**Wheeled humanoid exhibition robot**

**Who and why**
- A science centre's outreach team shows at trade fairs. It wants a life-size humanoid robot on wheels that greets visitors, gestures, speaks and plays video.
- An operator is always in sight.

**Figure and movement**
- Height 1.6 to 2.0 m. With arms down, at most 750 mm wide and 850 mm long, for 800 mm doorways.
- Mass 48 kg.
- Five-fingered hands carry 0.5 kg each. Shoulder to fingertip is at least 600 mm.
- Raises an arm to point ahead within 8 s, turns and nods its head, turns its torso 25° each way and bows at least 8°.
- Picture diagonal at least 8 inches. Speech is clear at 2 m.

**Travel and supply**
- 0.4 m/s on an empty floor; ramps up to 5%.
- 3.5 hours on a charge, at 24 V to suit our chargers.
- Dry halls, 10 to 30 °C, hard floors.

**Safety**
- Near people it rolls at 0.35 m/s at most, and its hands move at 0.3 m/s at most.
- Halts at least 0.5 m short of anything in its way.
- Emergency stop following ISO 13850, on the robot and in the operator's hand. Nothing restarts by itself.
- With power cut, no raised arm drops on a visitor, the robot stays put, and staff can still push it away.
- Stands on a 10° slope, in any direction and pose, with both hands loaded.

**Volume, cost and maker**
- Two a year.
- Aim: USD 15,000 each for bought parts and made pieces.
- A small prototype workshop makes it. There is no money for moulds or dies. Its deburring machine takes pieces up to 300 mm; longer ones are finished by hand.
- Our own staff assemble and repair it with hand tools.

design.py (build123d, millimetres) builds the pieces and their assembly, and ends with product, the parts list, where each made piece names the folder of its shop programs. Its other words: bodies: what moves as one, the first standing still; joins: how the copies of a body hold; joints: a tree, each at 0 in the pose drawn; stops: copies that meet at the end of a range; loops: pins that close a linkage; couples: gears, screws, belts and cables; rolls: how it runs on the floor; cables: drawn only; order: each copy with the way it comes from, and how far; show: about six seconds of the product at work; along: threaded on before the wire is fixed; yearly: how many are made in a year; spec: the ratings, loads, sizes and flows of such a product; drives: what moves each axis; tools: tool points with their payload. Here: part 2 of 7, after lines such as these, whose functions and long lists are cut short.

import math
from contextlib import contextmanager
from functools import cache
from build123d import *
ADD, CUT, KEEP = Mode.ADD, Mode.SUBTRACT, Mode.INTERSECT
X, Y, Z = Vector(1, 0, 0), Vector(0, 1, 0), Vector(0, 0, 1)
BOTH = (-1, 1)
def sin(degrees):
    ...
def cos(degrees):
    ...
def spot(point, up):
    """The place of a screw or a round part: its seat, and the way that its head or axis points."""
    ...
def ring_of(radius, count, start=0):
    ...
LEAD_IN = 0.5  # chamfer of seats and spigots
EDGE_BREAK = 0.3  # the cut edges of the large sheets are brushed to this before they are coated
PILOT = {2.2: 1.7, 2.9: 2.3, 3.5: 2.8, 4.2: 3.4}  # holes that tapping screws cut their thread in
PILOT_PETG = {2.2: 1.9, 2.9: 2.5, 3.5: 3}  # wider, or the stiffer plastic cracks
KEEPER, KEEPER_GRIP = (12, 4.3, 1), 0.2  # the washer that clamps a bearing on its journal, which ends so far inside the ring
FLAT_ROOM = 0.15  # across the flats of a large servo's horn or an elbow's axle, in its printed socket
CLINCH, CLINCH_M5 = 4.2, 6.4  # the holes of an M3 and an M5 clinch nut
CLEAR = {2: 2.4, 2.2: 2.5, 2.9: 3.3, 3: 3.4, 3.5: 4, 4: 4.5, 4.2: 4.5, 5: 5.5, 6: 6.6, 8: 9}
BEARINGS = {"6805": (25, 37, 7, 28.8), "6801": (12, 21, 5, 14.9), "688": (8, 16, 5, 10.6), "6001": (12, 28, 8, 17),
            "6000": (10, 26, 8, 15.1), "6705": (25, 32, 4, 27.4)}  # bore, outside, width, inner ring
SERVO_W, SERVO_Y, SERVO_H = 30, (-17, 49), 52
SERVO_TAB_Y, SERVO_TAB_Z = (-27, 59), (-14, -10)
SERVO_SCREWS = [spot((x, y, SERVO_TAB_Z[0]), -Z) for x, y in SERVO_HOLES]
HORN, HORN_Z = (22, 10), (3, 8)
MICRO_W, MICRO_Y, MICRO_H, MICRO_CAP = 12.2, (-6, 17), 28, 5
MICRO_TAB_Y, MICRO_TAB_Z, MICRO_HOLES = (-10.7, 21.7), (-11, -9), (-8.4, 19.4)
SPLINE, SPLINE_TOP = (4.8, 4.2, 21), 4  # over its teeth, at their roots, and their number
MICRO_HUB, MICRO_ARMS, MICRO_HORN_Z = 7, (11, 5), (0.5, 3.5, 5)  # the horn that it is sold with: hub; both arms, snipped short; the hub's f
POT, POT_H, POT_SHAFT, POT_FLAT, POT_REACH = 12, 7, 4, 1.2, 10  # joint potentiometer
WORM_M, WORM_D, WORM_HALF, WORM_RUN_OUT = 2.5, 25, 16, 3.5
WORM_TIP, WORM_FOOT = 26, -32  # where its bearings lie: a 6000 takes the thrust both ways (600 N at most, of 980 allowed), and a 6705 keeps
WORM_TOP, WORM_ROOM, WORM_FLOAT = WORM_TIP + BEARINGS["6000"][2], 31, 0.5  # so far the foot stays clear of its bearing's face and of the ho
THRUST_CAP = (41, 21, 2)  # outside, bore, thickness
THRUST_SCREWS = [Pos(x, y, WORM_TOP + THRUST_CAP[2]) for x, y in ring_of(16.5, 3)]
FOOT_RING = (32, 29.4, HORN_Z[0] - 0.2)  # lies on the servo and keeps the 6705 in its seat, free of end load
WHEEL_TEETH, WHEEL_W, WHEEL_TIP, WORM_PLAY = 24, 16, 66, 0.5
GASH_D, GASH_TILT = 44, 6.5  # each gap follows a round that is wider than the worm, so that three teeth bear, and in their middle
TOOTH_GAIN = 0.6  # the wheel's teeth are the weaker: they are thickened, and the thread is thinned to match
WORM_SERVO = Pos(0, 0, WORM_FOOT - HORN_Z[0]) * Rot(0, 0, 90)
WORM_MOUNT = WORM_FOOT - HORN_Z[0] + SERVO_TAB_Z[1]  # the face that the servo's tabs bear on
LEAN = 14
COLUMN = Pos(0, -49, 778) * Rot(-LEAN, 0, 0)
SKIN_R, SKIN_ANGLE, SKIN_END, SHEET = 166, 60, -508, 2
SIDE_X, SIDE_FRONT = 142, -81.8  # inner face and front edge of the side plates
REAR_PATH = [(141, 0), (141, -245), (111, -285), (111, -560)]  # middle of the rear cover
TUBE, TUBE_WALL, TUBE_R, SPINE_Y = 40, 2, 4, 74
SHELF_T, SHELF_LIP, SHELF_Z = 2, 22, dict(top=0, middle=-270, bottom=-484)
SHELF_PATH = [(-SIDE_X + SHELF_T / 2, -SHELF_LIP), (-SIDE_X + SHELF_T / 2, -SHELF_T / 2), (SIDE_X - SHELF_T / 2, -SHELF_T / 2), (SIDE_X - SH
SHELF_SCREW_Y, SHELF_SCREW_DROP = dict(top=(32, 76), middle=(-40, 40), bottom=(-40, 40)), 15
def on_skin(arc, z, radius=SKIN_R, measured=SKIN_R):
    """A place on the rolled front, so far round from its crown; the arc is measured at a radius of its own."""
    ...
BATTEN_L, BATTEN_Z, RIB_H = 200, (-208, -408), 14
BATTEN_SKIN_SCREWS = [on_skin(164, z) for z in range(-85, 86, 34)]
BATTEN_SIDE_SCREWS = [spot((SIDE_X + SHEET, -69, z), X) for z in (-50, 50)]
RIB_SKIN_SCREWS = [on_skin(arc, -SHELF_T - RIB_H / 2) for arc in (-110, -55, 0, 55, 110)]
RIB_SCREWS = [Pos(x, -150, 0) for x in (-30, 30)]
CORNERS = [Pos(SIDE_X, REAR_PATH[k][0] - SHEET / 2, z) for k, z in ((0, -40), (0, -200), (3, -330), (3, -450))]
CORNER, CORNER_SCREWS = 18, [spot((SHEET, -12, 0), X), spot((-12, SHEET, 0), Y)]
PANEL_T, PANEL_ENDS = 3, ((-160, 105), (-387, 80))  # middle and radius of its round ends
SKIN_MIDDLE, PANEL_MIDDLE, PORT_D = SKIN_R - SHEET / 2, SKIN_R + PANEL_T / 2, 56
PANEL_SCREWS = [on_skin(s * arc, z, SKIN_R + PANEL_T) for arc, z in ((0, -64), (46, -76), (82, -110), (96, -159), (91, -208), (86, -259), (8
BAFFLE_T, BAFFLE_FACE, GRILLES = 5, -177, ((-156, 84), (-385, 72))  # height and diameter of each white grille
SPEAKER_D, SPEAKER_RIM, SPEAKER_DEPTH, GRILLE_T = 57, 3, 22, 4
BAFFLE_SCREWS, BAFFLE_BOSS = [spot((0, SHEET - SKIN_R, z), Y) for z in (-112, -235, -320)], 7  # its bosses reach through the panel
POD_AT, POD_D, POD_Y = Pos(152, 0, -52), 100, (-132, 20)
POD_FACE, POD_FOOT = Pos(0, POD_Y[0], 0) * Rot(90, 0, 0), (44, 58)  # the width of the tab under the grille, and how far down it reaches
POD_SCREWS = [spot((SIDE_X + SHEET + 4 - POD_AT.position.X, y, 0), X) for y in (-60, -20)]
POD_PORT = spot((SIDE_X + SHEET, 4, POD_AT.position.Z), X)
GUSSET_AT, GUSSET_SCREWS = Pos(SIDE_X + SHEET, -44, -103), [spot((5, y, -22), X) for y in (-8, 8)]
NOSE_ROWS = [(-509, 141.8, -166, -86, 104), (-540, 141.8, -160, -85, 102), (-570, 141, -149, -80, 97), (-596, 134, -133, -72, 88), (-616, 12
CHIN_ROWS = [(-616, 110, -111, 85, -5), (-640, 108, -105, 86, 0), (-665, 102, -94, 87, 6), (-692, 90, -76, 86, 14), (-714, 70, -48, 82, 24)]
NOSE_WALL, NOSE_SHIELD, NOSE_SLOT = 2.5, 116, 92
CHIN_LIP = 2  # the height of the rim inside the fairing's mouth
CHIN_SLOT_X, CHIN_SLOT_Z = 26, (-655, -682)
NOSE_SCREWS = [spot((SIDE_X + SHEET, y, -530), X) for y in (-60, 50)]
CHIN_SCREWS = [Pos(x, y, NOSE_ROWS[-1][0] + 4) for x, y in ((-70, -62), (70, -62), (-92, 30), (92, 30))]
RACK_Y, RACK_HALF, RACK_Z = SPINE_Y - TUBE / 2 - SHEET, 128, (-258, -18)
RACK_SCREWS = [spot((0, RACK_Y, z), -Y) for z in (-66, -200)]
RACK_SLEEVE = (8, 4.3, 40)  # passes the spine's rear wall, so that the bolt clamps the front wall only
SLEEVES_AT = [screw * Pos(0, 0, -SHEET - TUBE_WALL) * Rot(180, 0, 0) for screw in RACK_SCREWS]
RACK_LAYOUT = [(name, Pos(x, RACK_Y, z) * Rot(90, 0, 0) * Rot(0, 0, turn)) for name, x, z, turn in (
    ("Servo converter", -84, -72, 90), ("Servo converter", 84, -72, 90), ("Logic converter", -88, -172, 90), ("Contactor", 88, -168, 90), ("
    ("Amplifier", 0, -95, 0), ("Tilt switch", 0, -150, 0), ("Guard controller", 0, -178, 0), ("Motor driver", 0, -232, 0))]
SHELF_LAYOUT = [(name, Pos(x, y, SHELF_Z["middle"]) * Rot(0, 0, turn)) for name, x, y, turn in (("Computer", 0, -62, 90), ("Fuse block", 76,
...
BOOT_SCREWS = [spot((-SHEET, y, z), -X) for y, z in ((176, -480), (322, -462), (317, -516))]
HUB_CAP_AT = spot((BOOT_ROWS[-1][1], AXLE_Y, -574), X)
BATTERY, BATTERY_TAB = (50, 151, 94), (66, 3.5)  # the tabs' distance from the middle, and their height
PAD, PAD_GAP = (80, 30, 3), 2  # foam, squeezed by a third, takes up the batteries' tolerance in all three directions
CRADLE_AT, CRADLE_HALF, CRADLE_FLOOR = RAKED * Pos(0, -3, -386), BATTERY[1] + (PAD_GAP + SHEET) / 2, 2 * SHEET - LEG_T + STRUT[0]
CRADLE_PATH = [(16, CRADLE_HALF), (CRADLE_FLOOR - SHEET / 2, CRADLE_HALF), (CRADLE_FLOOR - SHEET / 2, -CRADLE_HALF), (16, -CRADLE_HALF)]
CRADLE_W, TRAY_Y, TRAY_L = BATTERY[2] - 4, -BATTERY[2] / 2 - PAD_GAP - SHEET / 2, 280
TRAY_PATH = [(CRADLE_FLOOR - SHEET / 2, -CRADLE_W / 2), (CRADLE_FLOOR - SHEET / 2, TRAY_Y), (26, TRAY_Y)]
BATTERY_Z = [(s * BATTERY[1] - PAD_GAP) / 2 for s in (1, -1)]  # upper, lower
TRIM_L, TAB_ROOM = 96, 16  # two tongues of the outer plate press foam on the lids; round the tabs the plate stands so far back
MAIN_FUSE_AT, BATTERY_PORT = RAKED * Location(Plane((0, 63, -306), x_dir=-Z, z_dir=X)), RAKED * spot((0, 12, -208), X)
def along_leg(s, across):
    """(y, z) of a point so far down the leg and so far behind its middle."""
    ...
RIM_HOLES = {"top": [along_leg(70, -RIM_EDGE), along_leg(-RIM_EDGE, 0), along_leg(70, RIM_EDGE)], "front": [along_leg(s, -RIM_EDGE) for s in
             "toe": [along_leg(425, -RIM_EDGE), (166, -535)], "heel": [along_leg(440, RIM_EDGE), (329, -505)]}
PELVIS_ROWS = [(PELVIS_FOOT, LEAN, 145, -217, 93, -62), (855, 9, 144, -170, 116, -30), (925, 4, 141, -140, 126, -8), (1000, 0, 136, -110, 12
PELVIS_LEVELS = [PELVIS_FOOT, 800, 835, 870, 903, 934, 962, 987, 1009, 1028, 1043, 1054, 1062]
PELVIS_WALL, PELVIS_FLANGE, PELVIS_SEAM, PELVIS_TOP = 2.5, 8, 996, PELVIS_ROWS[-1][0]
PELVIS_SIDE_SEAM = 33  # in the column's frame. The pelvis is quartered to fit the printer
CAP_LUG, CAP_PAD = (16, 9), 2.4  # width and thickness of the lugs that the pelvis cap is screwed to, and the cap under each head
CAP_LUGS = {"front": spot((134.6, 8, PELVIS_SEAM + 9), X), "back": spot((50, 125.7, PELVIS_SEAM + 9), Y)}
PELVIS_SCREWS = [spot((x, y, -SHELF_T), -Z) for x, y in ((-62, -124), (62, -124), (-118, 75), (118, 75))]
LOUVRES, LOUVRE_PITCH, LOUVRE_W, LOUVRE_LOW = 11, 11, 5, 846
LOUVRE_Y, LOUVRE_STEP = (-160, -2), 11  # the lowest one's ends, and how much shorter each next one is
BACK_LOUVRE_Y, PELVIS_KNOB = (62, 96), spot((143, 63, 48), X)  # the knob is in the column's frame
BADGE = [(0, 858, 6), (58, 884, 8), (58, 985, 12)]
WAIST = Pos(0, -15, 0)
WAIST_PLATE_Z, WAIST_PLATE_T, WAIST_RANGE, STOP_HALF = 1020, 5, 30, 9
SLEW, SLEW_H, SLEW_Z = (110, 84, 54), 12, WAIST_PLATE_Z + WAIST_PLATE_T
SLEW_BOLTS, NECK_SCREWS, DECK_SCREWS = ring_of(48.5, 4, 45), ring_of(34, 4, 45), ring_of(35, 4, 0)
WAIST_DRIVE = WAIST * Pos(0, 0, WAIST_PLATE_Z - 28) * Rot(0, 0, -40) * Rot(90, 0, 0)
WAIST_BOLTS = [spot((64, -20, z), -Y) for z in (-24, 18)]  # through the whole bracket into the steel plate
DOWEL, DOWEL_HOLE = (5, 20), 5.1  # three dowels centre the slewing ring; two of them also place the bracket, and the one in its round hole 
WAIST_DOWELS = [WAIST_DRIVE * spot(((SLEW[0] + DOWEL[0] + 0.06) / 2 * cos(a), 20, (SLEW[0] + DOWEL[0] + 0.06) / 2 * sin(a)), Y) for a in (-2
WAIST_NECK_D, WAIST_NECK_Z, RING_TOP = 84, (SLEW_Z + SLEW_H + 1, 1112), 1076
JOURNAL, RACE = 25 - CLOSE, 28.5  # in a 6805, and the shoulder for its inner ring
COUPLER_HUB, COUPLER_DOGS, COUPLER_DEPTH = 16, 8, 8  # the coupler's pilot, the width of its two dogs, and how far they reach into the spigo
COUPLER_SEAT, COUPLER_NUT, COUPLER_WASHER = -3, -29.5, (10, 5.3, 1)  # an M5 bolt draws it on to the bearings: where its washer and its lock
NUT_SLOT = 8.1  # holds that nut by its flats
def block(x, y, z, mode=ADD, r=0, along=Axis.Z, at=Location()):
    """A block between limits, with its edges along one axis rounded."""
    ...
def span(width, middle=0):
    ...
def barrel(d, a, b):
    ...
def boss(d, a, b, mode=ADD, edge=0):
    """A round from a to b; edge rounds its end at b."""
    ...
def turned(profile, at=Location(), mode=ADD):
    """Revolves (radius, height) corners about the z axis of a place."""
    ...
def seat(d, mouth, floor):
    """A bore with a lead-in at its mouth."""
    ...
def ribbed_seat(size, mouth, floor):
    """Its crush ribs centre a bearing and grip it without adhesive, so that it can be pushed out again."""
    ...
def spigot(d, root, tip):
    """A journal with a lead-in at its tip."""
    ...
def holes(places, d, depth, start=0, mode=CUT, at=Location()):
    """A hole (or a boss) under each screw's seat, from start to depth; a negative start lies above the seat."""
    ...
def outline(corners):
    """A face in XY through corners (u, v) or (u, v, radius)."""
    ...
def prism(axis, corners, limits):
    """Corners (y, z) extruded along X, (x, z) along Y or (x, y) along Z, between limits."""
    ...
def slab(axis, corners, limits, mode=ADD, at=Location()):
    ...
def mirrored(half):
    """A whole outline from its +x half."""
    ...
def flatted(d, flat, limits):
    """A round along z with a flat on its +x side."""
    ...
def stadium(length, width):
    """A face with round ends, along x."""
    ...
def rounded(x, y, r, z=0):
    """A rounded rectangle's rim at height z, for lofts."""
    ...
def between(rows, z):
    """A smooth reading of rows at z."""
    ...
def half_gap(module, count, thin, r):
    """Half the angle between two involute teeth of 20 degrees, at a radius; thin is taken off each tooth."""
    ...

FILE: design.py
@cache
def worm_wheel(gaps=range(WHEEL_TEETH)):
    """The throated rim for the worm, about y: each gap curves round the worm and leans with its thread."""
    pitch = WORM_M * WHEEL_TEETH / 2
    base, throat, root = pitch * cos(20), pitch + WORM_M, pitch - 1.25 * WORM_M
    flank = lambda r, s: (r * cos(a := half_gap(WORM_M, WHEEL_TEETH, -TOOTH_GAIN, r)), 0, s * r * sin(a))
    arcs = [Edge.make_three_point_arc(*[flank(r, s) for r in (base, pitch, throat + 0.4)]) for s in BOTH]
    floor = Wire.make_polygon([flank(base, -1), flank(root, -1), flank(root, 1), flank(base, 1)], close=False)
    section = Face(Wire([*arcs, *floor.edges(), Edge.make_line(arcs[0] @ 1, arcs[1] @ 1)]))
    cutter = Axis((pitch + GASH_D / 2, 0, 0), Z)
    gash = Solid.revolve(section, 70, cutter).rotate(cutter, -35).rotate(Axis.X, -GASH_TILT)
    with BuildPart() as part:
        Cylinder(WHEEL_TIP / 2, WHEEL_W, rotation=(90, 0, 0))
        Torus(pitch + GASH_D / 2, GASH_D / 2 - WORM_M, rotation=(90, 0, 0), mode=CUT)
        add([gash.moved(Rot(0, -360 * k / WHEEL_TEETH, 0)) for k in gaps], mode=CUT)
    return part.part


def horn_pocket(at, room=0):
    """The pocket that keys a piece to a large servo's horn; at: the servo's place."""
    slab("Z", stadium(HORN[0] + FLAT_ROOM, HORN[1] + FLAT_ROOM), (HORN_Z[0] - 1, HORN_Z[1] + room), CUT, at)


def servo_bay(at, above=0.5, through=False):
    """The window that a large servo's case stands in, and the pilots of its four screws; they go through a wall that ends level with its top."""
    block(span(SERVO_W + 0.6), (SERVO_Y[0] - 0.3, SERVO_Y[1] + 0.3), (SERVO_TAB_Z[1] - 1, above), CUT, at=at)
    holes(SERVO_SCREWS, PILOT[2.9], -SERVO_TAB_Z[0] if through else 13.6, 4, at=at)


def worm_bay(at, through=False):
    """The room of a worm with its two bearings and its servo; at: the worm's place."""
    level = lambda z: (at * Pos(0, 0, z)).position
    turned([(0, WORM_FOOT), (WORM_ROOM / 2, WORM_FOOT), (WORM_ROOM / 2, WORM_TIP - 6), (THRUST_CAP[1] / 2, WORM_TIP - 3), (THRUST_CAP[1] / 2, WORM_TIP), (0, WORM_TIP)], at, CUT)
    ribbed_seat("6000", level(WORM_TOP), level(WORM_TIP))
    seat(FOOT_RING[0] + 1.2, level(WORM_MOUNT), level(WORM_FOOT - LEAD_IN))
    ribbed_seat("6705", level(WORM_FOOT - LEAD_IN), level(WORM_FOOT + BEARINGS["6705"][2]))
    holes(THRUST_SCREWS, PILOT[2.9], 14, at=at)
    servo_bay(at * WORM_SERVO, 2, through)


def coupled_spigot(at, length):
    """The journal of a pair of 6805, with the socket of its coupler and a slot for the nut, open to +y; at: the outer bearing's face. It ends inside that ring."""
    level = lambda z: (at * Pos(0, 0, z)).position
    spigot(JOURNAL, level(-length), level(-KEEPER_GRIP))
    seat(COUPLER_HUB, level(-KEEPER_GRIP), level(-COUPLER_DEPTH - 0.5))
    block(span(COUPLER_DOGS), span(RACE), (-COUPLER_DEPTH - 0.5, 0), CUT, at=at)
    holes([at], CLEAR[5], 9.5 - COUPLER_NUT)
    half = NUT_SLOT / 2
    slab("Z", [(half, 40), (-half, 40), (-half, -half * math.tan(math.radians(30))), (0, -half / cos(30)), (half, -half * math.tan(math.radians(30)))], (COUPLER_NUT - 6.6, COUPLER_NUT), CUT, at)


def pot_pocket(at, depth=POT_H):
    block(span(POT + 0.2), span(POT + 0.2), (-depth, 0), CUT, at=at)
    holes([at], POT_SHAFT + 1, 1, -3)


def pot_key(at):
    add(flatted(POT_SHAFT + 0.1, POT_FLAT + 0.05, (0, POT_REACH + 1)).moved(at), mode=CUT)


def other_hand(piece):
    with BuildPart() as part:
        add(mirror(piece, Plane.YZ, mode=Mode.PRIVATE))
    return part.part


# ============================================================ BOUGHT PARTS
@cache
def make_tapping_screw(d, length):
    head, high = 1.9 * d, 0.83 * d
    with BuildPart() as part:
        turned([(0, -length), (0.1 * d, -length), (d / 2, 0.8 * d - length), (d / 2, 0), (head / 2, 0), (head / 2, 0.55 * high), (0.33 * head, high), (0, high)])
        for w, l in ((0.18, 0.9), (0.9, 0.18)):
            block(span(w * d), span(l * d), (0.45 * high, high), CUT)
    return part.part


@cache
def make_cap_screw(d, length):
    head, key = {3: (5.5, 2.5), 4: (7, 3), 5: (8.5, 4), 6: (10, 5), 8: (13, 6)}[d]
    with BuildPart() as part:
        turned([(0, -length), (0.4 * d, -length), (d / 2, 0.1 * d - length), (d / 2, 0), (head / 2, 0), (head / 2, 0.9 * d), (head / 2 - 0.1 * d, d), (0, d)])
        slab("Z", ring_of(key / 2 / cos(30), 6), (0.45 * d, d), CUT)
    return part.part


@cache
def make_button_screw(d, length):
    head, key = {2: (4, 1.3), 3: (5.7, 2), 4: (7.6, 2.5), 5: (9.5, 3), 6: (10.5, 4)}[d]
    high = 1.6 if d == 2 else 0.55 * d
    with BuildPart() as part:
        turned([(0, -length), (0.4 * d, -length), (d / 2, 0.1 * d - length), (d / 2, 0), (head / 2, 0), (head / 2, 0.2 * high), (0.38 * head, 0.7 * high), (0.22 * head, high), (0, high)])
        slab("Z", ring_of(key / 2 / cos(30), 6), (0.35 * high, high), CUT)
    return part.part


@cache
def make_lock_nut(d):
    across, metal, high = {3: (5.5, 2.4, 4), 4: (7, 3.2, 5), 5: (8, 4.7, 6.2), 6: (10, 5.2, 7)}[d]
    with BuildPart() as part:
        slab("Z", ring_of(across / 2 / cos(30), 6), (0, metal))
        turned([(0, metal), (0.47 * across, metal), (0.4 * across, high), (0, high)])
        boss(d, (0, 0, 0), (0, 0, high), CUT)
    return part.part


@cache
def make_washer(outside, bore, thickness):
    with BuildPart() as part:
        turned([(bore / 2, 0), (outside / 2, 0), (outside / 2, thickness), (bore / 2, thickness)])
    return part.part


@cache
def make_dowel():
    d, length = DOWEL
    with BuildPart() as part:
        Cylinder(d / 2, length, align=(Align.CENTER, Align.CENTER, Align.MIN))
        chamfer(part.edges().filter_by(GeomType.CIRCLE), LEAD_IN)
    return part.part


@cache
def make_clinch_nut(d):
    shank, body, high = {3: (CLINCH, 6.3, 1.5), 5: (CLINCH_M5, 8.7, 2)}[d]
    with BuildPart() as part:
        turned([(d / 2, -0.9), (shank / 2, -0.9), (shank / 2, 0), (body / 2, 0), (body / 2, high), (d / 2, high)])
    return part.part


@cache
def make_bearing_ring(size, inner):
    bore, outside, width, race = BEARINGS[size]
    r0, r1 = (bore / 2, race / 2) if inner else (race / 2 + 0.1, outside / 2)
    with BuildPart() as part:
        turned([(r0, 0), (r1, 0), (r1, width), (r0, width)] if inner else [(r0, 0.3), (r1 - 1.5, 0.3), (r1 - 1.5, 0), (r1, 0), (r1, width), (r1 - 1.5, width), (r1 - 1.5, width - 0.3), (r0, width - 0.3)])
    return part.part


@cache
def make_servo():
    with BuildPart() as part:
        block(span(SERVO_W), SERVO_Y, (-SERVO_H, 0), r=2)
        block(span(SERVO_W - 2), SERVO_TAB_Y, SERVO_TAB_Z, r=2)
        boss(20, (0, 0, 0), (0, 0, 1.5))
        holes(SERVO_SCREWS, CLEAR[2.9], 4)
        boss(8.1, (0, 0, -8), (0, 0, 1.5), CUT)
    return part.part


@cache
def make_servo_horn():
    with BuildPart() as part:
        boss(8, (0, 0, -8), (0, 0, HORN_Z[0]))
        slab("Z", stadium(*HORN), HORN_Z)
        boss(3, (0, 0, HORN_Z[1] - 9), (0, 0, HORN_Z[1]), CUT)
    return part.part


@cache
def make_micro_servo():
    with BuildPart() as part:
        block(span(MICRO_W), MICRO_Y, (-MICRO_H, -MICRO_CAP))
        block(span(MICRO_W), MICRO_TAB_Y, MICRO_TAB_Z)
        boss(11.6, (0, 0, -MICRO_CAP), (0, 0, 0))
        holes([Pos(0, y, MICRO_TAB_Z[1]) for y in MICRO_HOLES], CLEAR[2.2], 2)
        boss(SPLINE[0] + 0.1, (0, 0, -5), (0, 0, 0), CUT)
    return part.part


def serration():
    tips, roots, count = SPLINE
    return [corner for tooth in zip(ring_of(tips / 2, count), ring_of(roots / 2, count, 180 / count)) for corner in tooth]


@cache
def make_micro_spline():
    with BuildPart() as part:
        boss(SPLINE[0], (0, 0, -5), (0, 0, MICRO_HORN_Z[0]))
        slab("Z", serration(), (MICRO_HORN_Z[0], SPLINE_TOP))
        boss(2, (0, 0, -2), (0, 0, SPLINE_TOP), CUT)
    return part.part


@cache
def make_micro_horn():
    foot, under, top = MICRO_HORN_Z
    with BuildPart() as part:
        boss(MICRO_HUB, (0, 0, foot), (0, 0, top))
        block(*[span(side) for side in MICRO_ARMS], (under, top))
        slab("Z", serration(), (foot, SPLINE_TOP), CUT)
        boss(CLEAR[2], (0, 0, foot), (0, 0, top), CUT)
    return part.part


@cache
def make_pot():
    with BuildPart() as part:
        block(span(POT), span(POT), (-POT_H, 0))
        boss(POT_SHAFT + 0.1, (0, 0, -5), (0, 0, 0), CUT)
    return part.part


@cache
def make_pot_shaft():
    with BuildPart() as part:
        boss(POT_SHAFT, (0, 0, -5), (0, 0, 0.5))
        add(flatted(POT_SHAFT, POT_FLAT, (0.5, POT_REACH)))
    return part.part


# ============================================================ FRAME
def folded(path, thickness):
    """The section of a bent sheet from the corners of its middle; the inside radius is one thickness."""
    rims = []
    for s in BOTH:
        corners = []
        for k, p in enumerate(map(Vector, path)):
            a, b = (p - Vector(path[k - 1])).normalized() if k else None, (Vector(path[k + 1]) - p).normalized() if k < len(path) - 1 else None
            a, b = a or b, b or a
            c, turn = p + Z.cross(a + b) * (s * thickness / 2 / (1 + a.dot(b))), a.cross(b).Z
            corners.append((c.X, c.Y, thickness * (1 if turn * s > 0 else 2)) if abs(turn) > 1e-6 else (c.X, c.Y))
        rims.append(corners)
    return outline(rims[0] + rims[1][::-1])


def break_edges(sheet):
    """Chamfers both sides of all that is cut so far in the sheet being built, but not its bend lines or its corners. A clinch nut's hole stays sharp."""
    wanted = lambda edge: all(abs(edge.length - length) > 0.01 for length in (SHEET, math.pi * CLINCH))
    sides = [(edge, face.normal_at(edge @ 0.5)) for face in sheet.faces() for edge in face.edges() if wanted(edge)]
    chamfer([edge for k, (edge, a) in enumerate(sides) if any(edge.is_same(other) and a.dot(b) < 0.5 for other, b in sides[:k])], EDGE_BREAK)


def disc(d, middle=(0, 0)):
    return Face(Wire.make_circle(d / 2)).moved(Pos(*middle))


def box_tube(section, limits, at=Location(), wall=TUBE_WALL, r=TUBE_R):
    block(*[span(side) for side in section], limits, r=r, at=at)
    block(*[span(side - 2 * wall) for side in section], limits, CUT, r=r - wall, at=at)


def bores(d, points, limits, mode=CUT):
    add([barrel(d, (x, y, limits[0]), (x, y, limits[1])) for x, y in points], mode=mode)


def spine_end(height):
    """Where the spine's axis is so high above the floor."""
    return (height - COLUMN.position.Z + SPINE_Y * sin(LEAN)) / cos(LEAN)


@cache
def make_spine():
    with BuildPart() as part:
        box_tube((TUBE, TUBE), (-750, 300), Pos(0, SPINE_Y, 0))
        block(span(200), (-400, 400), (CASTER_H + CASTER_PLATE_T, WAIST_PLATE_Z), KEEP, at=COLUMN.inverse())
        holes(RACK_SCREWS, CLEAR[4], TUBE + SHEET)
        holes(SLEEVES_AT, RACK_SLEEVE[0] + 0.2, 0, -TUBE)
    return part.part


BEAM_HALF = LEG.position.X - (LEG_T - SHEET + HIP_PLATE_T + HIP_FLANGE_T) / cos(SPLAY)
BEAM_PORTS = [Pos(x, 0, TUBE / 2) for x in (-60, 60)]


@cache
def make_hip_beam():
    with BuildPart() as part:
        box_tube((TUBE, TUBE), span(400), Rot(0, 90, 0))
        for s in BOTH:
            block((0, s * 100), span(200), span(200), CUT, at=Rot(LEAN, 0, 0) * Pos(s * BEAM_HALF, 0, 0) * Rot(0, -s * SPLAY, 0))
        holes(BEAM_PORTS, PORT_HOLE, 6)
    return part.part


def hip_disc(thickness, hole):
    with BuildPart() as part:
        Cylinder(HIP_DISC / 2, thickness, align=(Align.CENTER, Align.CENTER, Align.MIN))
        bores(PORT_HOLE, [(0, 0)], (0, thickness))
        bores(hole, HIP_BOLTS, (0, thickness))
    return part.part


@cache
def make_hip_flange():
    return hip_disc(HIP_FLANGE_T, 8)


@cache
def make_hip_plate():
    return hip_disc(HIP_PLATE_T, CLEAR[8])


def lip_screws(level):
    """Through the left side plate into a shelf's lip, from that shelf's top."""
    return [spot((SIDE_X + SHEET, y, -SHELF_SCREW_DROP), X) for y in SHELF_SCREW_Y[level]]


def shelf(level, rear):
    """A shelf with a lip down each side; its front follows the skin."""
    edge, reach = SIDE_X - 3 * SHELF_T - 1, SKIN_R - SHEET - 0.5
    with BuildPart() as part:
        slab("Y", folded(SHELF_PATH, SHELF_T), (-56, 88))
        slab("Z", mirrored([(edge, rear), (edge, -56), (116, -56, 3), (116, -200)]), (-SHELF_T, 0))
        slab("Z", outline([(-150, -200), (150, -200), (150, -100), (-150, -100)]) - disc(2 * reach), (-SHELF_T, 0), CUT)
        block(span(TUBE + 0.3), span(TUBE + 0.3, SPINE_Y), (-9, 0), CUT, r=TUBE_R)
        holes(both_sides(lip_screws(level)), CLINCH, 6)
    return part.part


@cache
def make_top_shelf():
    with BuildPart() as part:
        add(shelf("top", 136))
        block(span(170), (-100, 36), (-9, 0), CUT, r=20)
        break_edges(part)
        holes(PELVIS_SCREWS, CLEAR[3.5], 4)
        holes([ANTENNA_AT], ANTENNA_STUD + 0.4, 4)
        holes(RIB_SCREWS, CLEAR[2.9], 4)
    return part.part


@cache
def make_middle_shelf():
    with BuildPart() as part:
        add(shelf("middle", 104))
        for s in BOTH:
            block((s * 66, s * 106), (-100, 40), (-9, 0), CUT, r=12)
        holes(layout_screws(SHELF_LAYOUT), CLINCH, 9, at=Pos(0, 0, -SHELF_Z["middle"]))
    return part.part


@cache
def make_bottom_shelf():
    with BuildPart() as part:
        add(shelf("bottom", 104))
        block(span(200), (-108, 36), (-9, 0), CUT, r=30)
        holes(RIB_SCREWS, CLEAR[2.9], 4)
    return part.part


@cache
def make_caster_plate():
    with BuildPart() as part:
        block(span(72), (-34, LIDAR_AT.position.Y + LIDAR[0] / 2), (CASTER_H, CASTER_H + CASTER_PLATE_T), r=8)
        holes(CASTER_BOLTS, 6, 12)
        holes(LIDAR_SCREWS, 3, 12, at=LIDAR_AT)
        holes([LIDAR_AT], LIDAR_SOCKET[0] + 0.5, CASTER_PLATE_T)
        bores(12, [(0, 60)], (0, 90))  # vents the spine
    return part.part


@cache
def make_outrigger():
    """Stands on the caster plate, close behind the spine and above the lidar's beam."""
    half, low, (high, tip) = FRONT_ROLLER[0] - FOOT_T, CASTER_H + CASTER_PLATE_T, OUTRIGGER_H
    with BuildPart() as part:
        slab("Y", mirrored([(half, low), (half, low + tip), (36, low + high)]), span(OUTRIGGER_T, OUTRIGGER_Y))
        chamfer([edge for side in (0, -1) for edge in part.faces().sort_by(Axis.Y)[side].edges()], EDGE_BREAK)
    return part.part


@cache
def make_roller_arm():
    """Reaches from the outrigger's end forward and down to its roller's axis, which is at the origin."""
    rear, low = OUTRIGGER_Y + OUTRIGGER_T / 2 - FRONT_ROLLER[1], CASTER_H + CASTER_PLATE_T - FRONT_ROLLER[2]
    top = low + OUTRIGGER_H[1]
    with BuildPart() as part:
        slab("X", [(-12, -12, 11), (12, -12, 11), (12, low, 6), (rear, low), (rear, top), (-12, top, 20)], span(FOOT_T))
        holes([spot((FOOT_T / 2, 0, 0), X)], CLEAR[6], 9)
    return part.part


@cache
def make_waist_plate():
    limits, stop = (WAIST_PLATE_Z, WAIST_PLATE_Z + WAIST_PLATE_T), WAIST_RANGE + 1 + STOP_HALF
    with BuildPart() as part:
        slab("Z", [(-64, -62, 40), (40, -62, 6), (80, -30, 8), (80, 40, 20), (30, 131, 6), (-30, 131, 6), (-64, 40, 30)], limits)
        bores(SLEW[1] - 2, [(0, 0)], limits)
        notch = outline([(0, 0), *[(70 * sin(a), 70 * cos(a)) for a in (-stop, 0, stop)]]) & disc(93)
        slab("Z", notch.face(), limits, CUT)  # its ends are the waist's hard stops
        bores(4, SLEW_BOLTS, limits)
        holes(WAIST_BOLTS, 4, 60, at=WAIST.inverse() * WAIST_DRIVE)
        holes(WAIST_DOWELS, DOWEL[0], 0, -DOWEL[1], at=WAIST.inverse())
    return part.part


@cache
def make_rack():
    with BuildPart() as part:
        block(span(2 * RACK_HALF), (RACK_Y, RACK_Y + SHEET), RACK_Z, r=8, along=Axis.Y)
        holes(RACK_SCREWS, CLEAR[4], 4)
        holes(layout_screws(RACK_LAYOUT), CLINCH, 9)
        for s in BOTH:
            block((s * 66, s * 116), (RACK_Y, RACK_Y + SHEET), (-248, -222), CUT, r=10, along=Axis.Y)
    return part.part


# ============================================================ COLUMN
def skin_band(inner, outer, angles, limits):
    a, b = angles
    arc = lambda r, *turns: Edge.make_three_point_arc(*[(r * sin(t), -r * cos(t)) for t in turns])
    inside, outside = arc(inner, a, (a + b) / 2, b), arc(outer, b, (a + b) / 2, a)
    return prism("Z", Face(Wire([inside, Edge.make_line(inside @ 1, outside @ 0), outside, Edge.make_line(outside @ 1, inside @ 0)])), limits)


def wrapped(runs, measured):
    """An outline of (arc, z) runs laid round the skin, as a body with radial walls."""
    return Solid.make_loft([Wire([Edge.make_spline([on_skin(*p, r, measured).position for p in run], parameters=list(range(len(run)))) for run in runs]) for r in span(20, SKIN_R)], ruled=True)


def round_runs(z, r):
    return [[(r * cos(a), z + r * sin(a)) for a in range(start, start + 181, 15)] for start in (0, 180)]


def panel_runs():
    (high, big), (low, small) = PANEL_ENDS
    lean = math.degrees(math.asin((big - small) / (high - low)))
    arc = lambda z, r, a, b: [(r * cos(t := a + (b - a) * k / 16), z + r * sin(t)) for k in range(17)]
    line = lambda p, q: [(p[0] + (q[0] - p[0]) * k / 4, p[1] + (q[1] - p[1]) * k / 4) for k in range(5)]
    top, foot = arc(high, big, -lean, 180 + lean), arc(low, small, 180 + lean, 360 - lean)
    return [top, line(top[-1], foot[0]), foot, line(foot[-1], top[0])]

def speaker_ports(measured):
    add([wrapped(round_runs(z, PORT_D / 2), measured) for z, _ in GRILLES], mode=CUT)


def skin_screws():
    rows = [Pos(0, 0, z) * Rot(0, turn, 0) * screw for z in BATTEN_Z for turn in (0, 180) for screw in BATTEN_SKIN_SCREWS]
    return rows + [Pos(0, 0, SHELF_Z[level]) * screw for level in ("top", "bottom") for screw in RIB_SKIN_SCREWS]


@cache
def make_front_skin():
    with BuildPart() as part:
        add(skin_band(SKIN_R - SHEET, SKIN_R, (-SKIN_ANGLE, SKIN_ANGLE), (SKIN_END, 0)))
        break_edges(part)
        speaker_ports(SKIN_MIDDLE)
        holes(skin_screws(), CLEAR[2.2], 4, -1)
        holes(PANEL_SCREWS, CLEAR[3], 8)
        holes(BAFFLE_SCREWS, CLEAR[2.9], 4, -1)
    return part.part


@cache
def make_front_panel():
    with BuildPart() as part:
        add(skin_band(SKIN_R, SKIN_R + PANEL_T, (-50, 50), (SKIN_END, 0)))
        add(wrapped(panel_runs(), PANEL_MIDDLE), mode=KEEP)
        speaker_ports(PANEL_MIDDLE)
        holes(PANEL_SCREWS, CLEAR[3], 5, -1)
        holes(BAFFLE_SCREWS, BAFFLE_BOSS + 0.4, 8)
    return part.part


def grille_screws(d):
    return [Pos(x, y, GRILLE_T - 1) for x, y in ring_of(d / 2 - 3.8, *((6, 30) if d == POD_D else (4, 45)))]


def speaker_seat(at, grille):
    """The rebate that a speaker's rim is clamped in; at: the face under its grille."""
    turned([(0, 1), (SPEAKER_D / 2 + 0.2, 1), (SPEAKER_D / 2 + 0.2, -SPEAKER_RIM), (SPEAKER_D / 2 - 3, -SPEAKER_RIM), (SPEAKER_D / 2 - 3, -12), (17, -14), (17, -SPEAKER_DEPTH - 3), (0, -SPEAKER_DEPTH - 3)], at, CUT)
    holes(grille_screws(grille), PILOT[2.2], 10.5, at=at)


@cache
def make_baffle():
    """The raised waisted boss that carries both white grilles."""
    (high, _), (low, _) = GRILLES
    with BuildPart() as part:
        with BuildSketch(Plane.XZ.offset(150)):
            with BuildLine():
                side = Spline((55, high), (46, high - 45), (27, -262), (23, -305), (34, -350), (45, low), tangents=((0, -1), (0, -1)))
                ThreePointArc((45, low), (0, low - 45), (-45, low))
                mirror(side, Plane.YZ)
                ThreePointArc((-55, high), (0, high + 55), (55, high))
            make_face()
        extrude(amount=40)
        add(skin_band(SKIN_R + PANEL_T, SKIN_R + PANEL_T + BAFFLE_T, (-40, 40), (SKIN_END, 0)), mode=KEEP)
        for z, d in GRILLES:
            add(barrel(d + 2, (0, BAFFLE_FACE, z), (0, -150, z)) - barrel(2 * (SKIN_R + PANEL_T + 1), (0, 0, SKIN_END), (0, 0, 0)))
            speaker_seat(spot((0, BAFFLE_FACE, z), -Y), d)
        holes(BAFFLE_SCREWS, BAFFLE_BOSS, SHEET + PANEL_T + 1, SHEET + 0.1, ADD)
        holes(BAFFLE_SCREWS, PILOT[2.9], 11)
    return part.part


def grille_blank(d):
    boss(d, (0, 0, 0), (0, 0, GRILLE_T), edge=1.5)
    boss(SPEAKER_D - 8, (0, 0, 0), (0, 0, 1.5), CUT)
    holes(grille_screws(d), CLEAR[2.2], 4)
    holes(grille_screws(d), 4.6, 0, -2)


@cache
def make_upper_grille():
    with BuildPart() as part:
        grille_blank(GRILLES[0][1])
        for radius, count, d in ((0, 1, 5), (12, 10, 3), (21, 16, 4), (31, 20, 5.5)):
            bores(d, ring_of(radius, count), (0, GRILLE_T))
    return part.part


@cache
def make_lower_grille():
    with BuildPart() as part:
        grille_blank(GRILLES[1][1])
        bores(6, [(0, 0)], (0, GRILLE_T))
        for radius, start in ((10, 0), (18, 30), (26, 0)):
            add([skin_band(radius - 1.8, radius + 1.8, (start + a + 100 / radius + 3, start + a + 57 - 100 / radius), (0, GRILLE_T)) for a in range(0, 360, 60)], mode=CUT)
    return part.part


@cache
def make_pod_grille():
    with BuildPart() as part:
        grille_blank(POD_D)
        slab("Z", outline([(x, y, 3) for x, y in ((-POD_FOOT[0] / 2, -30), (-POD_FOOT[0] / 2, -POD_FOOT[1]), (POD_FOOT[0] / 2, -POD_FOOT[1]), (POD_FOOT[0] / 2, -30))]), (0, GRILLE_T - 1.5))
        holes(grille_screws(POD_D), CLEAR[2.2], 4)
        for radius, count in ((0, 1), (11, 7), (20, 13), (29, 18), (38, 22)):
            bores(4.5, ring_of(radius, count), (0, GRILLE_T))
    return part.part


@cache
def make_pod():
    """A speaker pod, shaped to the column's corner."""
    home = POD_AT.inverse()
    with BuildPart() as part:
        boss(POD_D, (0, POD_Y[0], 0), (0, POD_Y[1], 0), edge=28)
        boss(POD_D - 6, (0, POD_Y[0] + 28, 0), (0, POD_Y[1] - 3, 0), CUT, edge=25)
        block((SIDE_X + SHEET, SIDE_X + SHEET + 4), (-76, -10), span(POD_D - 4, POD_AT.position.Z), at=home)
        add(skin_band(100, SKIN_R + 0.2, (0, SKIN_ANGLE + 0.4), (-150, 50)).moved(home), mode=CUT)
        block((0, SIDE_X + SHEET), (SIDE_FRONT - 1, 100), (-150, 50), CUT, at=home)
        speaker_seat(POD_FACE, POD_D)
        boss(10, (4, POD_Y[0] + 20, 0), (4, POD_Y[0] + 30, 0), CUT)
        holes(POD_SCREWS, CLEAR[3], 5)
        holes(POD_SCREWS, 8, 0, -70)
    return part.part


@cache
def make_pod_gusset():
    with BuildPart() as part:
        slab("Y", [(0, 0), (46, 0), (46, -4), (5, -46), (0, -46)], span(50))
        holes(GUSSET_SCREWS, CLEAR[3], 6)
        holes(GUSSET_SCREWS, 7, 0, -40)
    return part.part


def side_screws():
    """Places on the left side plate: (places, hole)."""
    return {"shelf": ([Pos(0, 0, z) * screw for level, z in SHELF_Z.items() for screw in lip_screws(level)], CLEAR[3]),
            "batten": ([Pos(0, 0, z) * screw for z in BATTEN_Z for screw in BATTEN_SIDE_SCREWS], CLEAR[2.9]),
            "corner": ([at * CORNER_SCREWS[0] for at in CORNERS], CLEAR[2.9]),
            "nose": (NOSE_SCREWS, CLEAR[2.9]),
            "pod": ([POD_AT * screw for screw in POD_SCREWS], CLINCH),
            "gusset": ([GUSSET_AT * screw for screw in GUSSET_SCREWS], CLINCH)}


@cache
def make_side_plate():
    rear = [(y + SHEET / 2, z) for y, z in REAR_PATH]
    notch = [(rear[0][0], HIP_Z + 22), (HIP_Y - 22, HIP_Z + 22, 4), (HIP_Y - 22, HIP_Z - 22, 4), (rear[0][0], HIP_Z - 22)]
    with BuildPart() as part:
        slab("X", [(SIDE_FRONT, 0), rear[0], *notch, (*rear[1], 10), (*rear[2], 10), (rear[3][0], -596, 62), (SIDE_FRONT, -604, 25)], (0, SHEET))
        break_edges(part)
        for places, d in side_screws().values():
            holes(places, d, 9, at=Pos(-SIDE_X, 0, 0))
        holes([POD_PORT], PORT_HOLE, 9, at=Pos(-SIDE_X, 0, 0))
    return part.part


@cache
def make_rear_cover():
    with BuildPart() as part:
        slab("X", folded(REAR_PATH, SHEET), span(2 * SIDE_X - 0.6))
        for z in range(-345, -440, -15):
            block(span(150), (100, 120), span(5, z), CUT, r=2, along=Axis.Y)
        break_edges(part)
        holes([Pos(s * (p := (at * CORNER_SCREWS[1]).position).X, p.Y, p.Z) * Rot(-90, 0, 0) for at in CORNERS for s in BOTH], CLEAR[2.9], 4)
        for x, z, d in REAR_FITTINGS.values():
            boss(d + 0.4, (x, 130, z), (x, 150, z), CUT)
        holes([SONAR_AT], SONAR[0] + 0.4, 4)
    return part.part


@cache
def make_batten():
    with BuildPart() as part:
        block((120, SIDE_X), (-104, -60), span(BATTEN_L - 0.4))
        add(skin_band(SKIN_R - SHEET, 200, (40, SKIN_ANGLE + 2), span(BATTEN_L)), mode=CUT)
        slab("Z", [(110, -104), (131, -75), (131, -50), (110, -50)], span(BATTEN_L), CUT)
        holes(BATTEN_SKIN_SCREWS, PILOT_PETG[2.2], 10.5)
        holes(BATTEN_SIDE_SCREWS, PILOT_PETG[2.9], 11)
    return part.part


@cache
def make_skin_rib():
    with BuildPart() as part:
        add(skin_band(SKIN_R - SHEET - 17, SKIN_R - SHEET, (-42, 42), (-SHELF_T - RIB_H, -SHELF_T)))
        holes(RIB_SKIN_SCREWS, PILOT_PETG[2.2], 10.5)
        holes(RIB_SCREWS, PILOT_PETG[2.9], 11)
    return part.part


@cache
def make_corner_block():
    with BuildPart() as part:
        block((-CORNER, 0), (-CORNER, 0), span(22))
        holes(CORNER_SCREWS, PILOT_PETG[2.9], 11)
    return part.part


def hoop(half, front, rear, middle, at, fullness=(2.6, 5)):
    """A smooth closed section: half as wide, from front to rear, widest at middle."""
    points = []
    for a in range(90, 450, 15):
        n, depth = (fullness[0], middle - front) if sin(a) < 0 else (fullness[1], rear - middle)
        r = (abs(cos(a)) ** n + abs(sin(a)) ** n) ** (-1 / n)
        points.append(Vector(half * r * cos(a), middle + depth * r * sin(a), 0))
    return Wire([Edge.make_spline(points, periodic=True, parameters=list(range(len(points) + 1)))]).moved(at)


def nose_body(out=0):
    wires = []
    for z, half, crown, corner, rear in NOSE_ROWS:
        half, crown, corner = half + out, crown - out, corner - out * 0.6
        wires.append(Wire([Edge.make_three_point_arc((-half, corner, z), (0, crown, z), (half, corner, z)), *Wire.make_polygon([(half, corner, z), (half, rear + out, z), (-half, rear + out, z), (-half, corner, z)], close=False).edges()]))
    return Solid.make_loft(wires)


@cache
def make_nose_l():
    top, foot = NOSE_ROWS[0][0], NOSE_ROWS[-1][0]
    with BuildPart() as shield:
        add(nose_body(4))
        slab("Y", mirrored([(NOSE_SHIELD, top - 1), (NOSE_SHIELD, -575, 30), (92, foot + 1, 20)]), (-200, -60), KEEP)
    with BuildPart() as room:
        add(nose_body(-NOSE_WALL - 1))
        block(span(400), span(400), (foot + 4, top), KEEP)
        holes(NOSE_SCREWS, 10, 13)
    with BuildPart() as part:
        add(nose_body())
        add(shield.part)
        add(room.part, mode=CUT)
        split(bisect_by=Plane.YZ, keep=Keep.TOP)
        block(span(NOSE_SLOT), (-40, 200), (foot, top), CUT, r=20)
        holes(NOSE_SCREWS, PILOT[2.9], 14)
        holes(CHIN_SCREWS, CLEAR[2.9], 5)
        for x in (78, 100):
            block(span(5, x), (-200, -60), (-578, -552), CUT, r=2.4, along=Axis.Y)
        for z in (-526, -580):
            block(span(16, 38), (-200, -60), span(6, z), CUT, r=2.9, along=Axis.Y)
        block((39, 88), (-200, -60), span(5, foot + 8), CUT, r=2.4, along=Axis.Y)
    return part.part


@cache
def make_nose_r():
    return other_hand(make_nose_l())


@cache
def make_caster_fairing():
    rims = lambda inset: [hoop(half - inset, front + inset, rear - inset, middle, Pos(0, 0, z), (2.4, 3)) for z, half, front, rear, middle in CHIN_ROWS]
    body = lambda inset: Solid.make_loft(rims(inset))
    top, foot = CHIN_ROWS[0][0], CHIN_ROWS[-1][0]
    with BuildPart() as room:
        add(body(NOSE_WALL + 0.5))
        block(span(400), span(400), (top - 4, top), CUT)
        block(span(400), span(400), (foot - 1, foot + CHIN_LIP), CUT)
        holes(CHIN_SCREWS, 10, 15)
    with BuildPart() as pockets:
        for s in BOTH:
            at, depth = sided(RANGER_AT, s), (RANGER_EARS[1] - RANGER[2], 9)
            block(span(RANGER_EARS[0]), span(RANGER[1] + 2 * NOSE_WALL), depth, r=2, at=at)
            block(span(RANGER[0] + RANGER_ROOM), span(RANGER[1] + RANGER_ROOM), depth, CUT, at=at)
            holes(RANGER_SCREWS, PILOT[2.2], 7.5, at=at)
        add(body(NOSE_WALL - 0.5), mode=KEEP)
    with BuildPart() as part:
        add(body(0))
        add(room.part, mode=CUT)
        extrude(Face(rims(NOSE_WALL + 0.5)[-1]), CHIN_LIP + 1, Z, mode=CUT)
        block(span(NOSE_SLOT), (-40, 200), (-800, top), CUT, r=20)
        holes(CHIN_SCREWS, PILOT[2.9], 14)
        add(Solid.make_box(1.5, 160, 90, Plane((-0.75, -200, top - 94))) - body(0.8), mode=CUT)  # seam
        for s in BOTH:
            for z in CHIN_SLOT_Z:
                block(span(12, s * CHIN_SLOT_X), (-200, -40), span(6, z), CUT, r=2.9, along=Axis.Y)
            for z in (-645, -657):
                block((s * 72, s * 120), (-62, -40), span(4, z), CUT)
        add(pockets.part)
    return part.part


# ============================================================ LEG
def leg_face(inset=0):
    """The leg's outline in (y, z)."""
    r = LEG_R - inset
    return outline([(*along_leg(-r, -r), r - 0.1), (*along_leg(LEG_KINKS[0], -r), 80 - inset), (LEG_TOE[0] + inset, LEG_TOE[1]), (LEG_HEEL[0] - inset, LEG_HEEL[1]), (*along_leg(LEG_KINKS[1], r), 80 - inset), (*along_leg(-r, r), r - 0.1)])


def rim_screws(x, up, parts=tuple(RIM_HOLES)):
    return [spot((x, y, z), up) for name in parts for y, z in RIM_HOLES[name]]


def rim(name, stretch, across):
    """A stretch of the wall between the leg's two plates, with the leg hanging along -z."""
    limits, upright = span(LEG_T - 2 * SHEET), Rot(-RAKE, 0, 0)
    with BuildPart() as part:
        slab("X", leg_face(), limits, at=upright)
        slab("X", leg_face(RIM_WALL), limits, CUT, upright)
        block(limits, across, [-s for s in stretch], KEEP)
        holes(rim_screws(limits[1], X, [name]), 9, LEG_T - 2 * SHEET, 0, ADD, upright)
        holes(rim_screws(limits[1], X, [name]), PILOT[2.9], LEG_T, at=upright)
        holes(RIM_DOTS, 3, RIM_WALL + 0.5, -1)
    return part.part


@cache
def make_rim_top():
    return rim("top", (-100, RIM_CUTS[0] - 0.1), (-200, 200))


@cache
def make_rim_side():
    return rim("front", RIM_CUTS, (-200, 0))


@cache
def make_rim_toe():
    return rim("toe", (RIM_CUTS[1] + 0.1, 800), (-300, -70))


@cache
def make_rim_heel():
    return rim("heel", (RIM_CUTS[1] + 0.1, 800), (-65, 200))


@cache
def make_leg_outer_plate():
    lid, rear, reach = BATTERY[2] / 2 + PAD_GAP, BATTERY[2] / 2 + TAB_ROOM, CRADLE_HALF + SHEET / 2 + 1.5
    with BuildPart() as part:
        slab("X", leg_face(), span(SHEET))
        boss(HIP_WINDOW, (-5, 0, 0), (5, 0, 0), CUT)
        block((-5, 5), span(HUB_FLANGE[0] + 9, AXLE_Y), (-700, -542), CUT, r=30, along=Axis.X)
        break_edges(part)
        window = outline([(y, z, 1) for y, z in ((TRAY_Y - 3, -reach), (rear, -reach), (rear, reach), (TRAY_Y - 3, reach))])
        for z in BATTERY_Z:
            window -= outline([(lid, z - TRIM_L / 2, 1), (rear + 1, z - TRIM_L / 2), (rear + 1, z + TRIM_L / 2), (lid, z + TRIM_L / 2, 1)])
        slab("X", window, (-5, 5), CUT, CRADLE_AT)
        holes(rim_screws(5, X), CLEAR[2.9], 10)
        holes(SHIN_SCREWS + BOOT_SCREWS, CLEAR[2.9], 10)
        holes([HIP_PLATE_AT * Pos(x, y, 0) for x, y in HIP_BOLTS], 15, LEG_T + 5)  # the hip's bolts go in through these
        holes(HIP_CAP_SCREWS, CLINCH_M5, 12)
        holes([MAIN_FUSE_AT * screw for screw in module_screws("Main fuse")], CLINCH, 12)
        holes([BATTERY_PORT], PORT_HOLE, 5, -5)
    return part.part


@cache
def make_leg_inner_plate():
    with BuildPart() as part:
        slab("X", leg_face(), span(SHEET))
        boss(HIP_DISC + 2, (-5, 0, 0), (5, 0, 0), CUT)
        block((-5, 5), span(FOOT_W + 4, AXLE_Y), (-700, -446), CUT, r=5, along=Axis.X)
        block((-5, 5), (AXLE_Y, 400), (-700, -568), CUT)  # clears the roller's spur
        break_edges(part)
        holes(rim_screws(5, X), CLEAR[2.9], 10)
        holes(STRUT_SCREWS, CLEAR[3], 10, at=Pos(LEG_T - 5, 0, 0))
        holes([MOTOR_PORT], PORT_HOLE, 10, at=Pos(LEG_T - 5, 0, 0))
        holes(SHIN_SCREWS + BOOT_SCREWS, 8, 10)  # a driver reaches the covers' screws through these
    return part.part


@cache
def make_strut():
    with BuildPart() as part:
        box_tube(STRUT, (-STRUT_L, 40), wall=STRUT_WALL, r=STRUT_R)
        holes(STRUT_SCREWS, 3, 8, at=STRUT_AT.inverse())
        holes([STRUT_PORT], PORT_HOLE, STRUT[0])
    return part.part


@cache
def make_hip_bush():
    """Lines the cables' way through strut, hip plate and flange, and leads the leg onto its bolts."""
    (flange, bore, lip), r, length = GROMMET, PORT_HOLE / 2 - 0.15, STRUT[0] + HIP_PLATE_T + HIP_FLANGE_T + 2
    with BuildPart() as part:
        turned([(bore / 2, -length + LEAD_IN), (bore / 2 + LEAD_IN, -length), (r - LEAD_IN, -length), (r, -length + LEAD_IN), (r, 0), (flange / 2, 0), (flange / 2, lip), (bore / 2 + lip, lip), (bore / 2, 0)])
    return part.part


@cache
def make_battery_cradle():
    with BuildPart() as part:
        slab("Y", folded(CRADLE_PATH, SHEET), span(CRADLE_W))
        slab("Z", folded(TRAY_PATH, SHEET), span(TRAY_L))
    return part.part


@cache
def make_foot_plate_l():
    low, tip = FOOT_PATH[0][1], ROLLER_AT.position.Z - FOOT_PATH[0][1]
    with BuildPart() as part:
        slab("Y", folded(FOOT_PATH, FOOT_T), span(FOOT_W))
        slab("X", [(FOOT_W / 2, low), (ROLLER_REACH + tip, low, tip - 1), (ROLLER_REACH + tip, low + 2 * tip, tip - 1), (FOOT_W / 2, 4)], (-FOOT_T, 0))  # the roller's spur
        holes([Rot(0, 90, 0) * Pos(x, y, 0) for x, y in MOTOR_BOLTS] + [ROLLER_AT], CLEAR[6], 9)
        boss(HOUSING_D + 1, (-9, 0, 0), (0, 0, 0), CUT)
    return part.part


@cache
def make_foot_plate_r():
    return other_hand(make_foot_plate_l())


@cache
def make_axle_housing():
    """Its spigot reaches through the foot plate and centres it on the gearmotor's boss; pilot and bearing bore are cut in one chucking."""
    r, bore, pilot, (flange, thick), step = HOUSING_D / 2, HOUSING_BORE / 2, MOTOR_PILOT[0] / 2 + 0.01, HOUSING_FLANGE, MOTOR_PILOT[1] + 1
    with BuildPart() as part:
        turned([(pilot + LEAD_IN, -HOUSING_SPIGOT), (r - LEAD_IN, -HOUSING_SPIGOT), (r, LEAD_IN - HOUSING_SPIGOT), (r, 0), (flange / 2, 0), (flange / 2, thick), (r, thick), (r, HOUSING_L - LEAD_IN), (r - LEAD_IN, HOUSING_L),
                (bore + LEAD_IN, HOUSING_L), (bore, HOUSING_L - LEAD_IN), (bore, step), (pilot, step), (pilot, LEAD_IN - HOUSING_SPIGOT)])
        bores(CLEAR[6], MOTOR_BOLTS, (0, thick))
    return part.part


@cache
def make_wheel_hub():
    flange = (WHEEL_X - HUB_FLANGE[1], WHEEL_X)
    with BuildPart() as part:
        turned([(SHAFT_D / 2, HOUSING_L), (HUB_NOSE[0] / 2, HOUSING_L), (HUB_NOSE[0] / 2, HOUSING_L + HUB_NOSE[1]), (HUB_D / 2, HOUSING_L + HUB_NOSE[1]), (HUB_D / 2, flange[0]), (HUB_FLANGE[0] / 2, flange[0]), (HUB_FLANGE[0] / 2, flange[1]), (HUB_D / 2, flange[1]),
                (HUB_D / 2, HUB_END - LEAD_IN), (HUB_D / 2 - LEAD_IN, HUB_END), (SHAFT_D / 2, HUB_END)])
        block((0, KEYWAY), span(KEY[0]), (HOUSING_L, HUB_END), CUT)
        bores(5, WHEEL_BOLTS, flange)
    return part.part


@cache
def make_hip_cap():
    with BuildPart() as part:
        boss(HIP_CAP_D, (0, 0, 0), (HIP_CAP_T, 0, 0), edge=4)
        spigot(HIP_WINDOW - 0.4, (0, 0, 0), (-SHEET, 0, 0))
        boss(HIP_WINDOW - 8, (-SHEET, 0, 0), (HIP_CAP_T - 5, 0, 0), CUT)
        turned([(44, 0), (HIP_CAP_D / 2 - 4, 0), (HIP_CAP_D / 2 - 4, HIP_CAP_T - 4), (44, HIP_CAP_T - 4)], spot((0, 0, 0), X), CUT)
        holes([spot((HIP_CAP_T, 0, 0), X)], 22, 2)
        holes(HIP_CAP_POCKETS, CLEAR[5], HIP_CAP_T)
        holes(HIP_CAP_POCKETS, HIP_POCKET, 0, -HIP_CAP_T)
    return part.part


@cache
def make_shin_cover_l():
    """Its front is flush with the leg's."""
    def face(inset):
        front, rear, low = inset - LEG_R, LEG_R - 13 - inset, BOOT_TOP + 0.1 - (4 if inset else 0)
        foot = lambda across: along_leg((across * sin(RAKE) - low) / cos(RAKE), across)
        return outline([(*along_leg(SHIN_CORNER + inset, front), 8), (*along_leg(SHIN_PEAK[0] + inset, SHIN_PEAK[1]), 45), (*along_leg(225 + inset, rear), 25), (*foot(rear), 1.5), (*foot(front), 1.5)])

    drop, reach = SHIN_CORNER - SHIN_PEAK[0], LEG_R + SHIN_PEAK[1]
    rivets = [spot((SHIN_T - 9, SHIN_PEAK[1] - reach * k, -SHIN_PEAK[0] - drop * k), (0, -drop, reach)) for k in (0.35, 0.6, 0.85)] + [spot((SHIN_T - 9, -LEG_R, -s), -Y) for s in range(260, 430, 28)]
    with BuildPart() as part:
        slab("X", face(0), (0, SHIN_T))
        fillet([e for e in part.faces().sort_by(Axis.X)[-1].edges() if e.center().Z > BOOT_TOP + 1], 4)
        slab("X", face(SHIN_WALL), (0, SHIN_T - SHIN_WALL), CUT)
        holes(SHIN_SCREWS, 9, SHIN_T, SHEET, ADD)
        holes(SHIN_SCREWS, PILOT_PETG[2.9], 11)
        holes(rivets, 3, SHIN_WALL + 1.5, -2, at=RAKED)
    return part.part


@cache
def make_boot_l():
    body = lambda inset: Solid.make_loft([rounded((-30, out - inset), (y[0] + inset, y[1] - inset), 12 - inset, z) for z, out, y in BOOT_ROWS], ruled=True)
    with BuildPart() as room:
        add(body(BOOT_WALL))
        for y in ((0, BOOT_MOUTH[0]), (BOOT_MOUTH[1], 400)):
            block((-40, 90), y, (BOOT_TOP, BOOT_TOP - BOOT_WALL), CUT)
    with BuildPart() as part:
        add(body(0))
        add(room.part, mode=CUT)
        block((-40, 0), (0, 400), (0, -700), CUT)
        for screw in BOOT_SCREWS:
            y, z = screw.position.Y, screw.position.Z
            front, rear = between([(-row[0], *row[2]) for row in BOOT_ROWS], -z)
            block((0, 12), (y - 5, rear - 1) if y > AXLE_Y else (front + 1, y + 5), span(10, z))
        holes(BOOT_SCREWS, PILOT[2.9], 11)
        block(BOOT_ARCH[0], (100, 180), (-700, BOOT_ARCH[1]), CUT, r=4, along=Axis.Y)
        holes([spot((x, 130, z), -Y) for x, z in BOOT_RIVETS], 3, 40)
        holes([HUB_CAP_AT], 54, 2.5, 0, ADD)
        holes([HUB_CAP_AT], 30.2, 6)
    return part.part


@cache
def make_hub_cap():
    with BuildPart() as part:
        boss(52, (0, 0, 0), (0, 0, 8), edge=5)
        spigot(30, (0, 0, 0), (0, 0, -2.5))
    return part.part


@cache
def make_shin_cover_r():
    return other_hand(make_shin_cover_l())


@cache
def make_boot_r():
    return other_hand(make_boot_l())


# ============================================================ PELVIS AND WAIST
@cache
def pelvis_body(out=0):
    """The pelvis's outer shape, or one that lies so far outside it."""
    sections = []
    for z in PELVIS_LEVELS:
        tilt, half, front, rear, middle = between(PELVIS_ROWS, z)
        sections.append(hoop(half + out, front - 1.1 * out, rear + out, middle, Pos(0, 0, z + out * max(0, (z - 1030) / 32) - 0.5 * (z < 770 and out != 0)) * Rot(-tilt, 0, 0)))
    return Solid.make_loft(sections)


@cache
def pelvis_shell():
    with BuildPart() as room:
        add(pelvis_body(-PELVIS_WALL))
        block(span(400), span(500), (-5, PELVIS_FLANGE), CUT, at=COLUMN)
    with BuildPart() as part:
        add(pelvis_body())
        add(room.part, mode=CUT)
    return part.part


def cap_lug(screw):
    """Rises from a pelvis quarter's rim behind the cap's wall."""
    (width, thick), at = CAP_LUG, Location(Plane(screw.position, x_dir=Z, z_dir=(screw * Pos(0, 0, 1)).position - screw.position))
    seam = PELVIS_SEAM - screw.position.Z
    slab("Y", [(seam - 22, -CAP_PAD + 2), (seam - 22, 0.8), (seam - 0.5, 0.6), (seam - 0.5, -CAP_PAD), (7, -CAP_PAD), (7, -CAP_PAD - thick), (seam - 10, -CAP_PAD - thick)], span(width), at=COLUMN.inverse() * at)
    holes([screw], PILOT[2.9], 12, at=COLUMN.inverse())

def pelvis_quarter(name):
    """A left quarter, in the column's frame; top edge and louvres are level with the floor."""
    floor, keep = COLUMN.inverse(), Keep.TOP if name == "front" else Keep.BOTTOM
    with BuildPart() as part:
        add(pelvis_shell().moved(floor))
        split(bisect_by=Plane(floor).offset(PELVIS_SEAM), keep=Keep.BOTTOM)
        split(bisect_by=Plane.YZ, keep=Keep.TOP)
        block(span(216), (-112, 122), (-1, PELVIS_FLANGE + 1), CUT, r=35)
        split(bisect_by=Plane.XZ.offset(-PELVIS_SIDE_SEAM), keep=keep)
        holes(PELVIS_SCREWS, PILOT[3.5], 12)
        cap_lug(CAP_LUGS[name])
        if name == "front":
            louvres = [(LOUVRE_Y[0] + k * LOUVRE_STEP, span(LOUVRE_W, LOUVRE_LOW + k * LOUVRE_PITCH)) for k in range(LOUVRES)]
            add([prism("X", [(front, low), (LOUVRE_Y[1], low), (LOUVRE_Y[1], high), (front, high)], (90, 160)).moved(floor) for front, (low, high) in louvres], mode=CUT)
            holes([spot((x, -200, z), -Y) for x, z in ((67, 843), (70, 962))], 4, 110, at=floor)
            block(span(7, RIB_SCREWS[1].position.X), (RIB_SCREWS[1].position.Y - 3.5, -100), (-1, 3), CUT)  # passes over a screw's head on the top shelf
            add((prism("Y", [(81.5, 872, 1.4), (84.5, 872, 1.4), (84.5, 909, 1.4), (81.5, 909, 1.4)], (-200, -60)) - pelvis_body(-0.8)).moved(floor), mode=CUT)  # crease
        else:
            for k in range(LOUVRES):
                block((90, 160), BACK_LOUVRE_Y, span(LOUVRE_W, LOUVRE_LOW + k * LOUVRE_PITCH), CUT, at=floor)
            turned([(0, -1.5), (4, -1.5), (4, 4), (7, 6), (7, 10), (5, 12), (0, 12)], PELVIS_KNOB)
    return part.part


@cache
def make_pelvis_front_l():
    return pelvis_quarter("front")


@cache
def make_pelvis_back_l():
    return pelvis_quarter("back")


@cache
def make_pelvis_cap_l():
    with BuildPart() as part:
        add(pelvis_shell())
        split(bisect_by=Plane.XY.offset(PELVIS_SEAM), keep=Keep.TOP)
        split(bisect_by=Plane.YZ, keep=Keep.TOP)
        boss(WAIST_NECK_D + 14, WAIST.position + Z * (PELVIS_TOP - 12), WAIST.position + Z * RING_TOP, CUT)
        holes(CAP_LUGS.values(), 10, CAP_PAD - 0.05, 0.5, ADD)
        holes(CAP_LUGS.values(), CLEAR[2.9], 4)
        holes(CAP_LUGS.values(), 6.2, 0, -4)
    return part.part


@cache
def make_pelvis_front_r():
    return other_hand(make_pelvis_front_l())


@cache
def make_pelvis_back_r():
    return other_hand(make_pelvis_back_l())


@cache
def make_pelvis_cap_r():
    return other_hand(make_pelvis_cap_l())


def pelvis_patch(corners, thickness, mode=ADD, floor=0.1):
    """A plate that lies on the pelvis's front."""
    add((pelvis_body(thickness) & prism("Y", corners, (-250, -40))) - pelvis_body(floor), mode=mode)


@cache
def make_badge():
    with BuildPart() as part:
        pelvis_patch(mirrored(BADGE), 9)
    return part.part
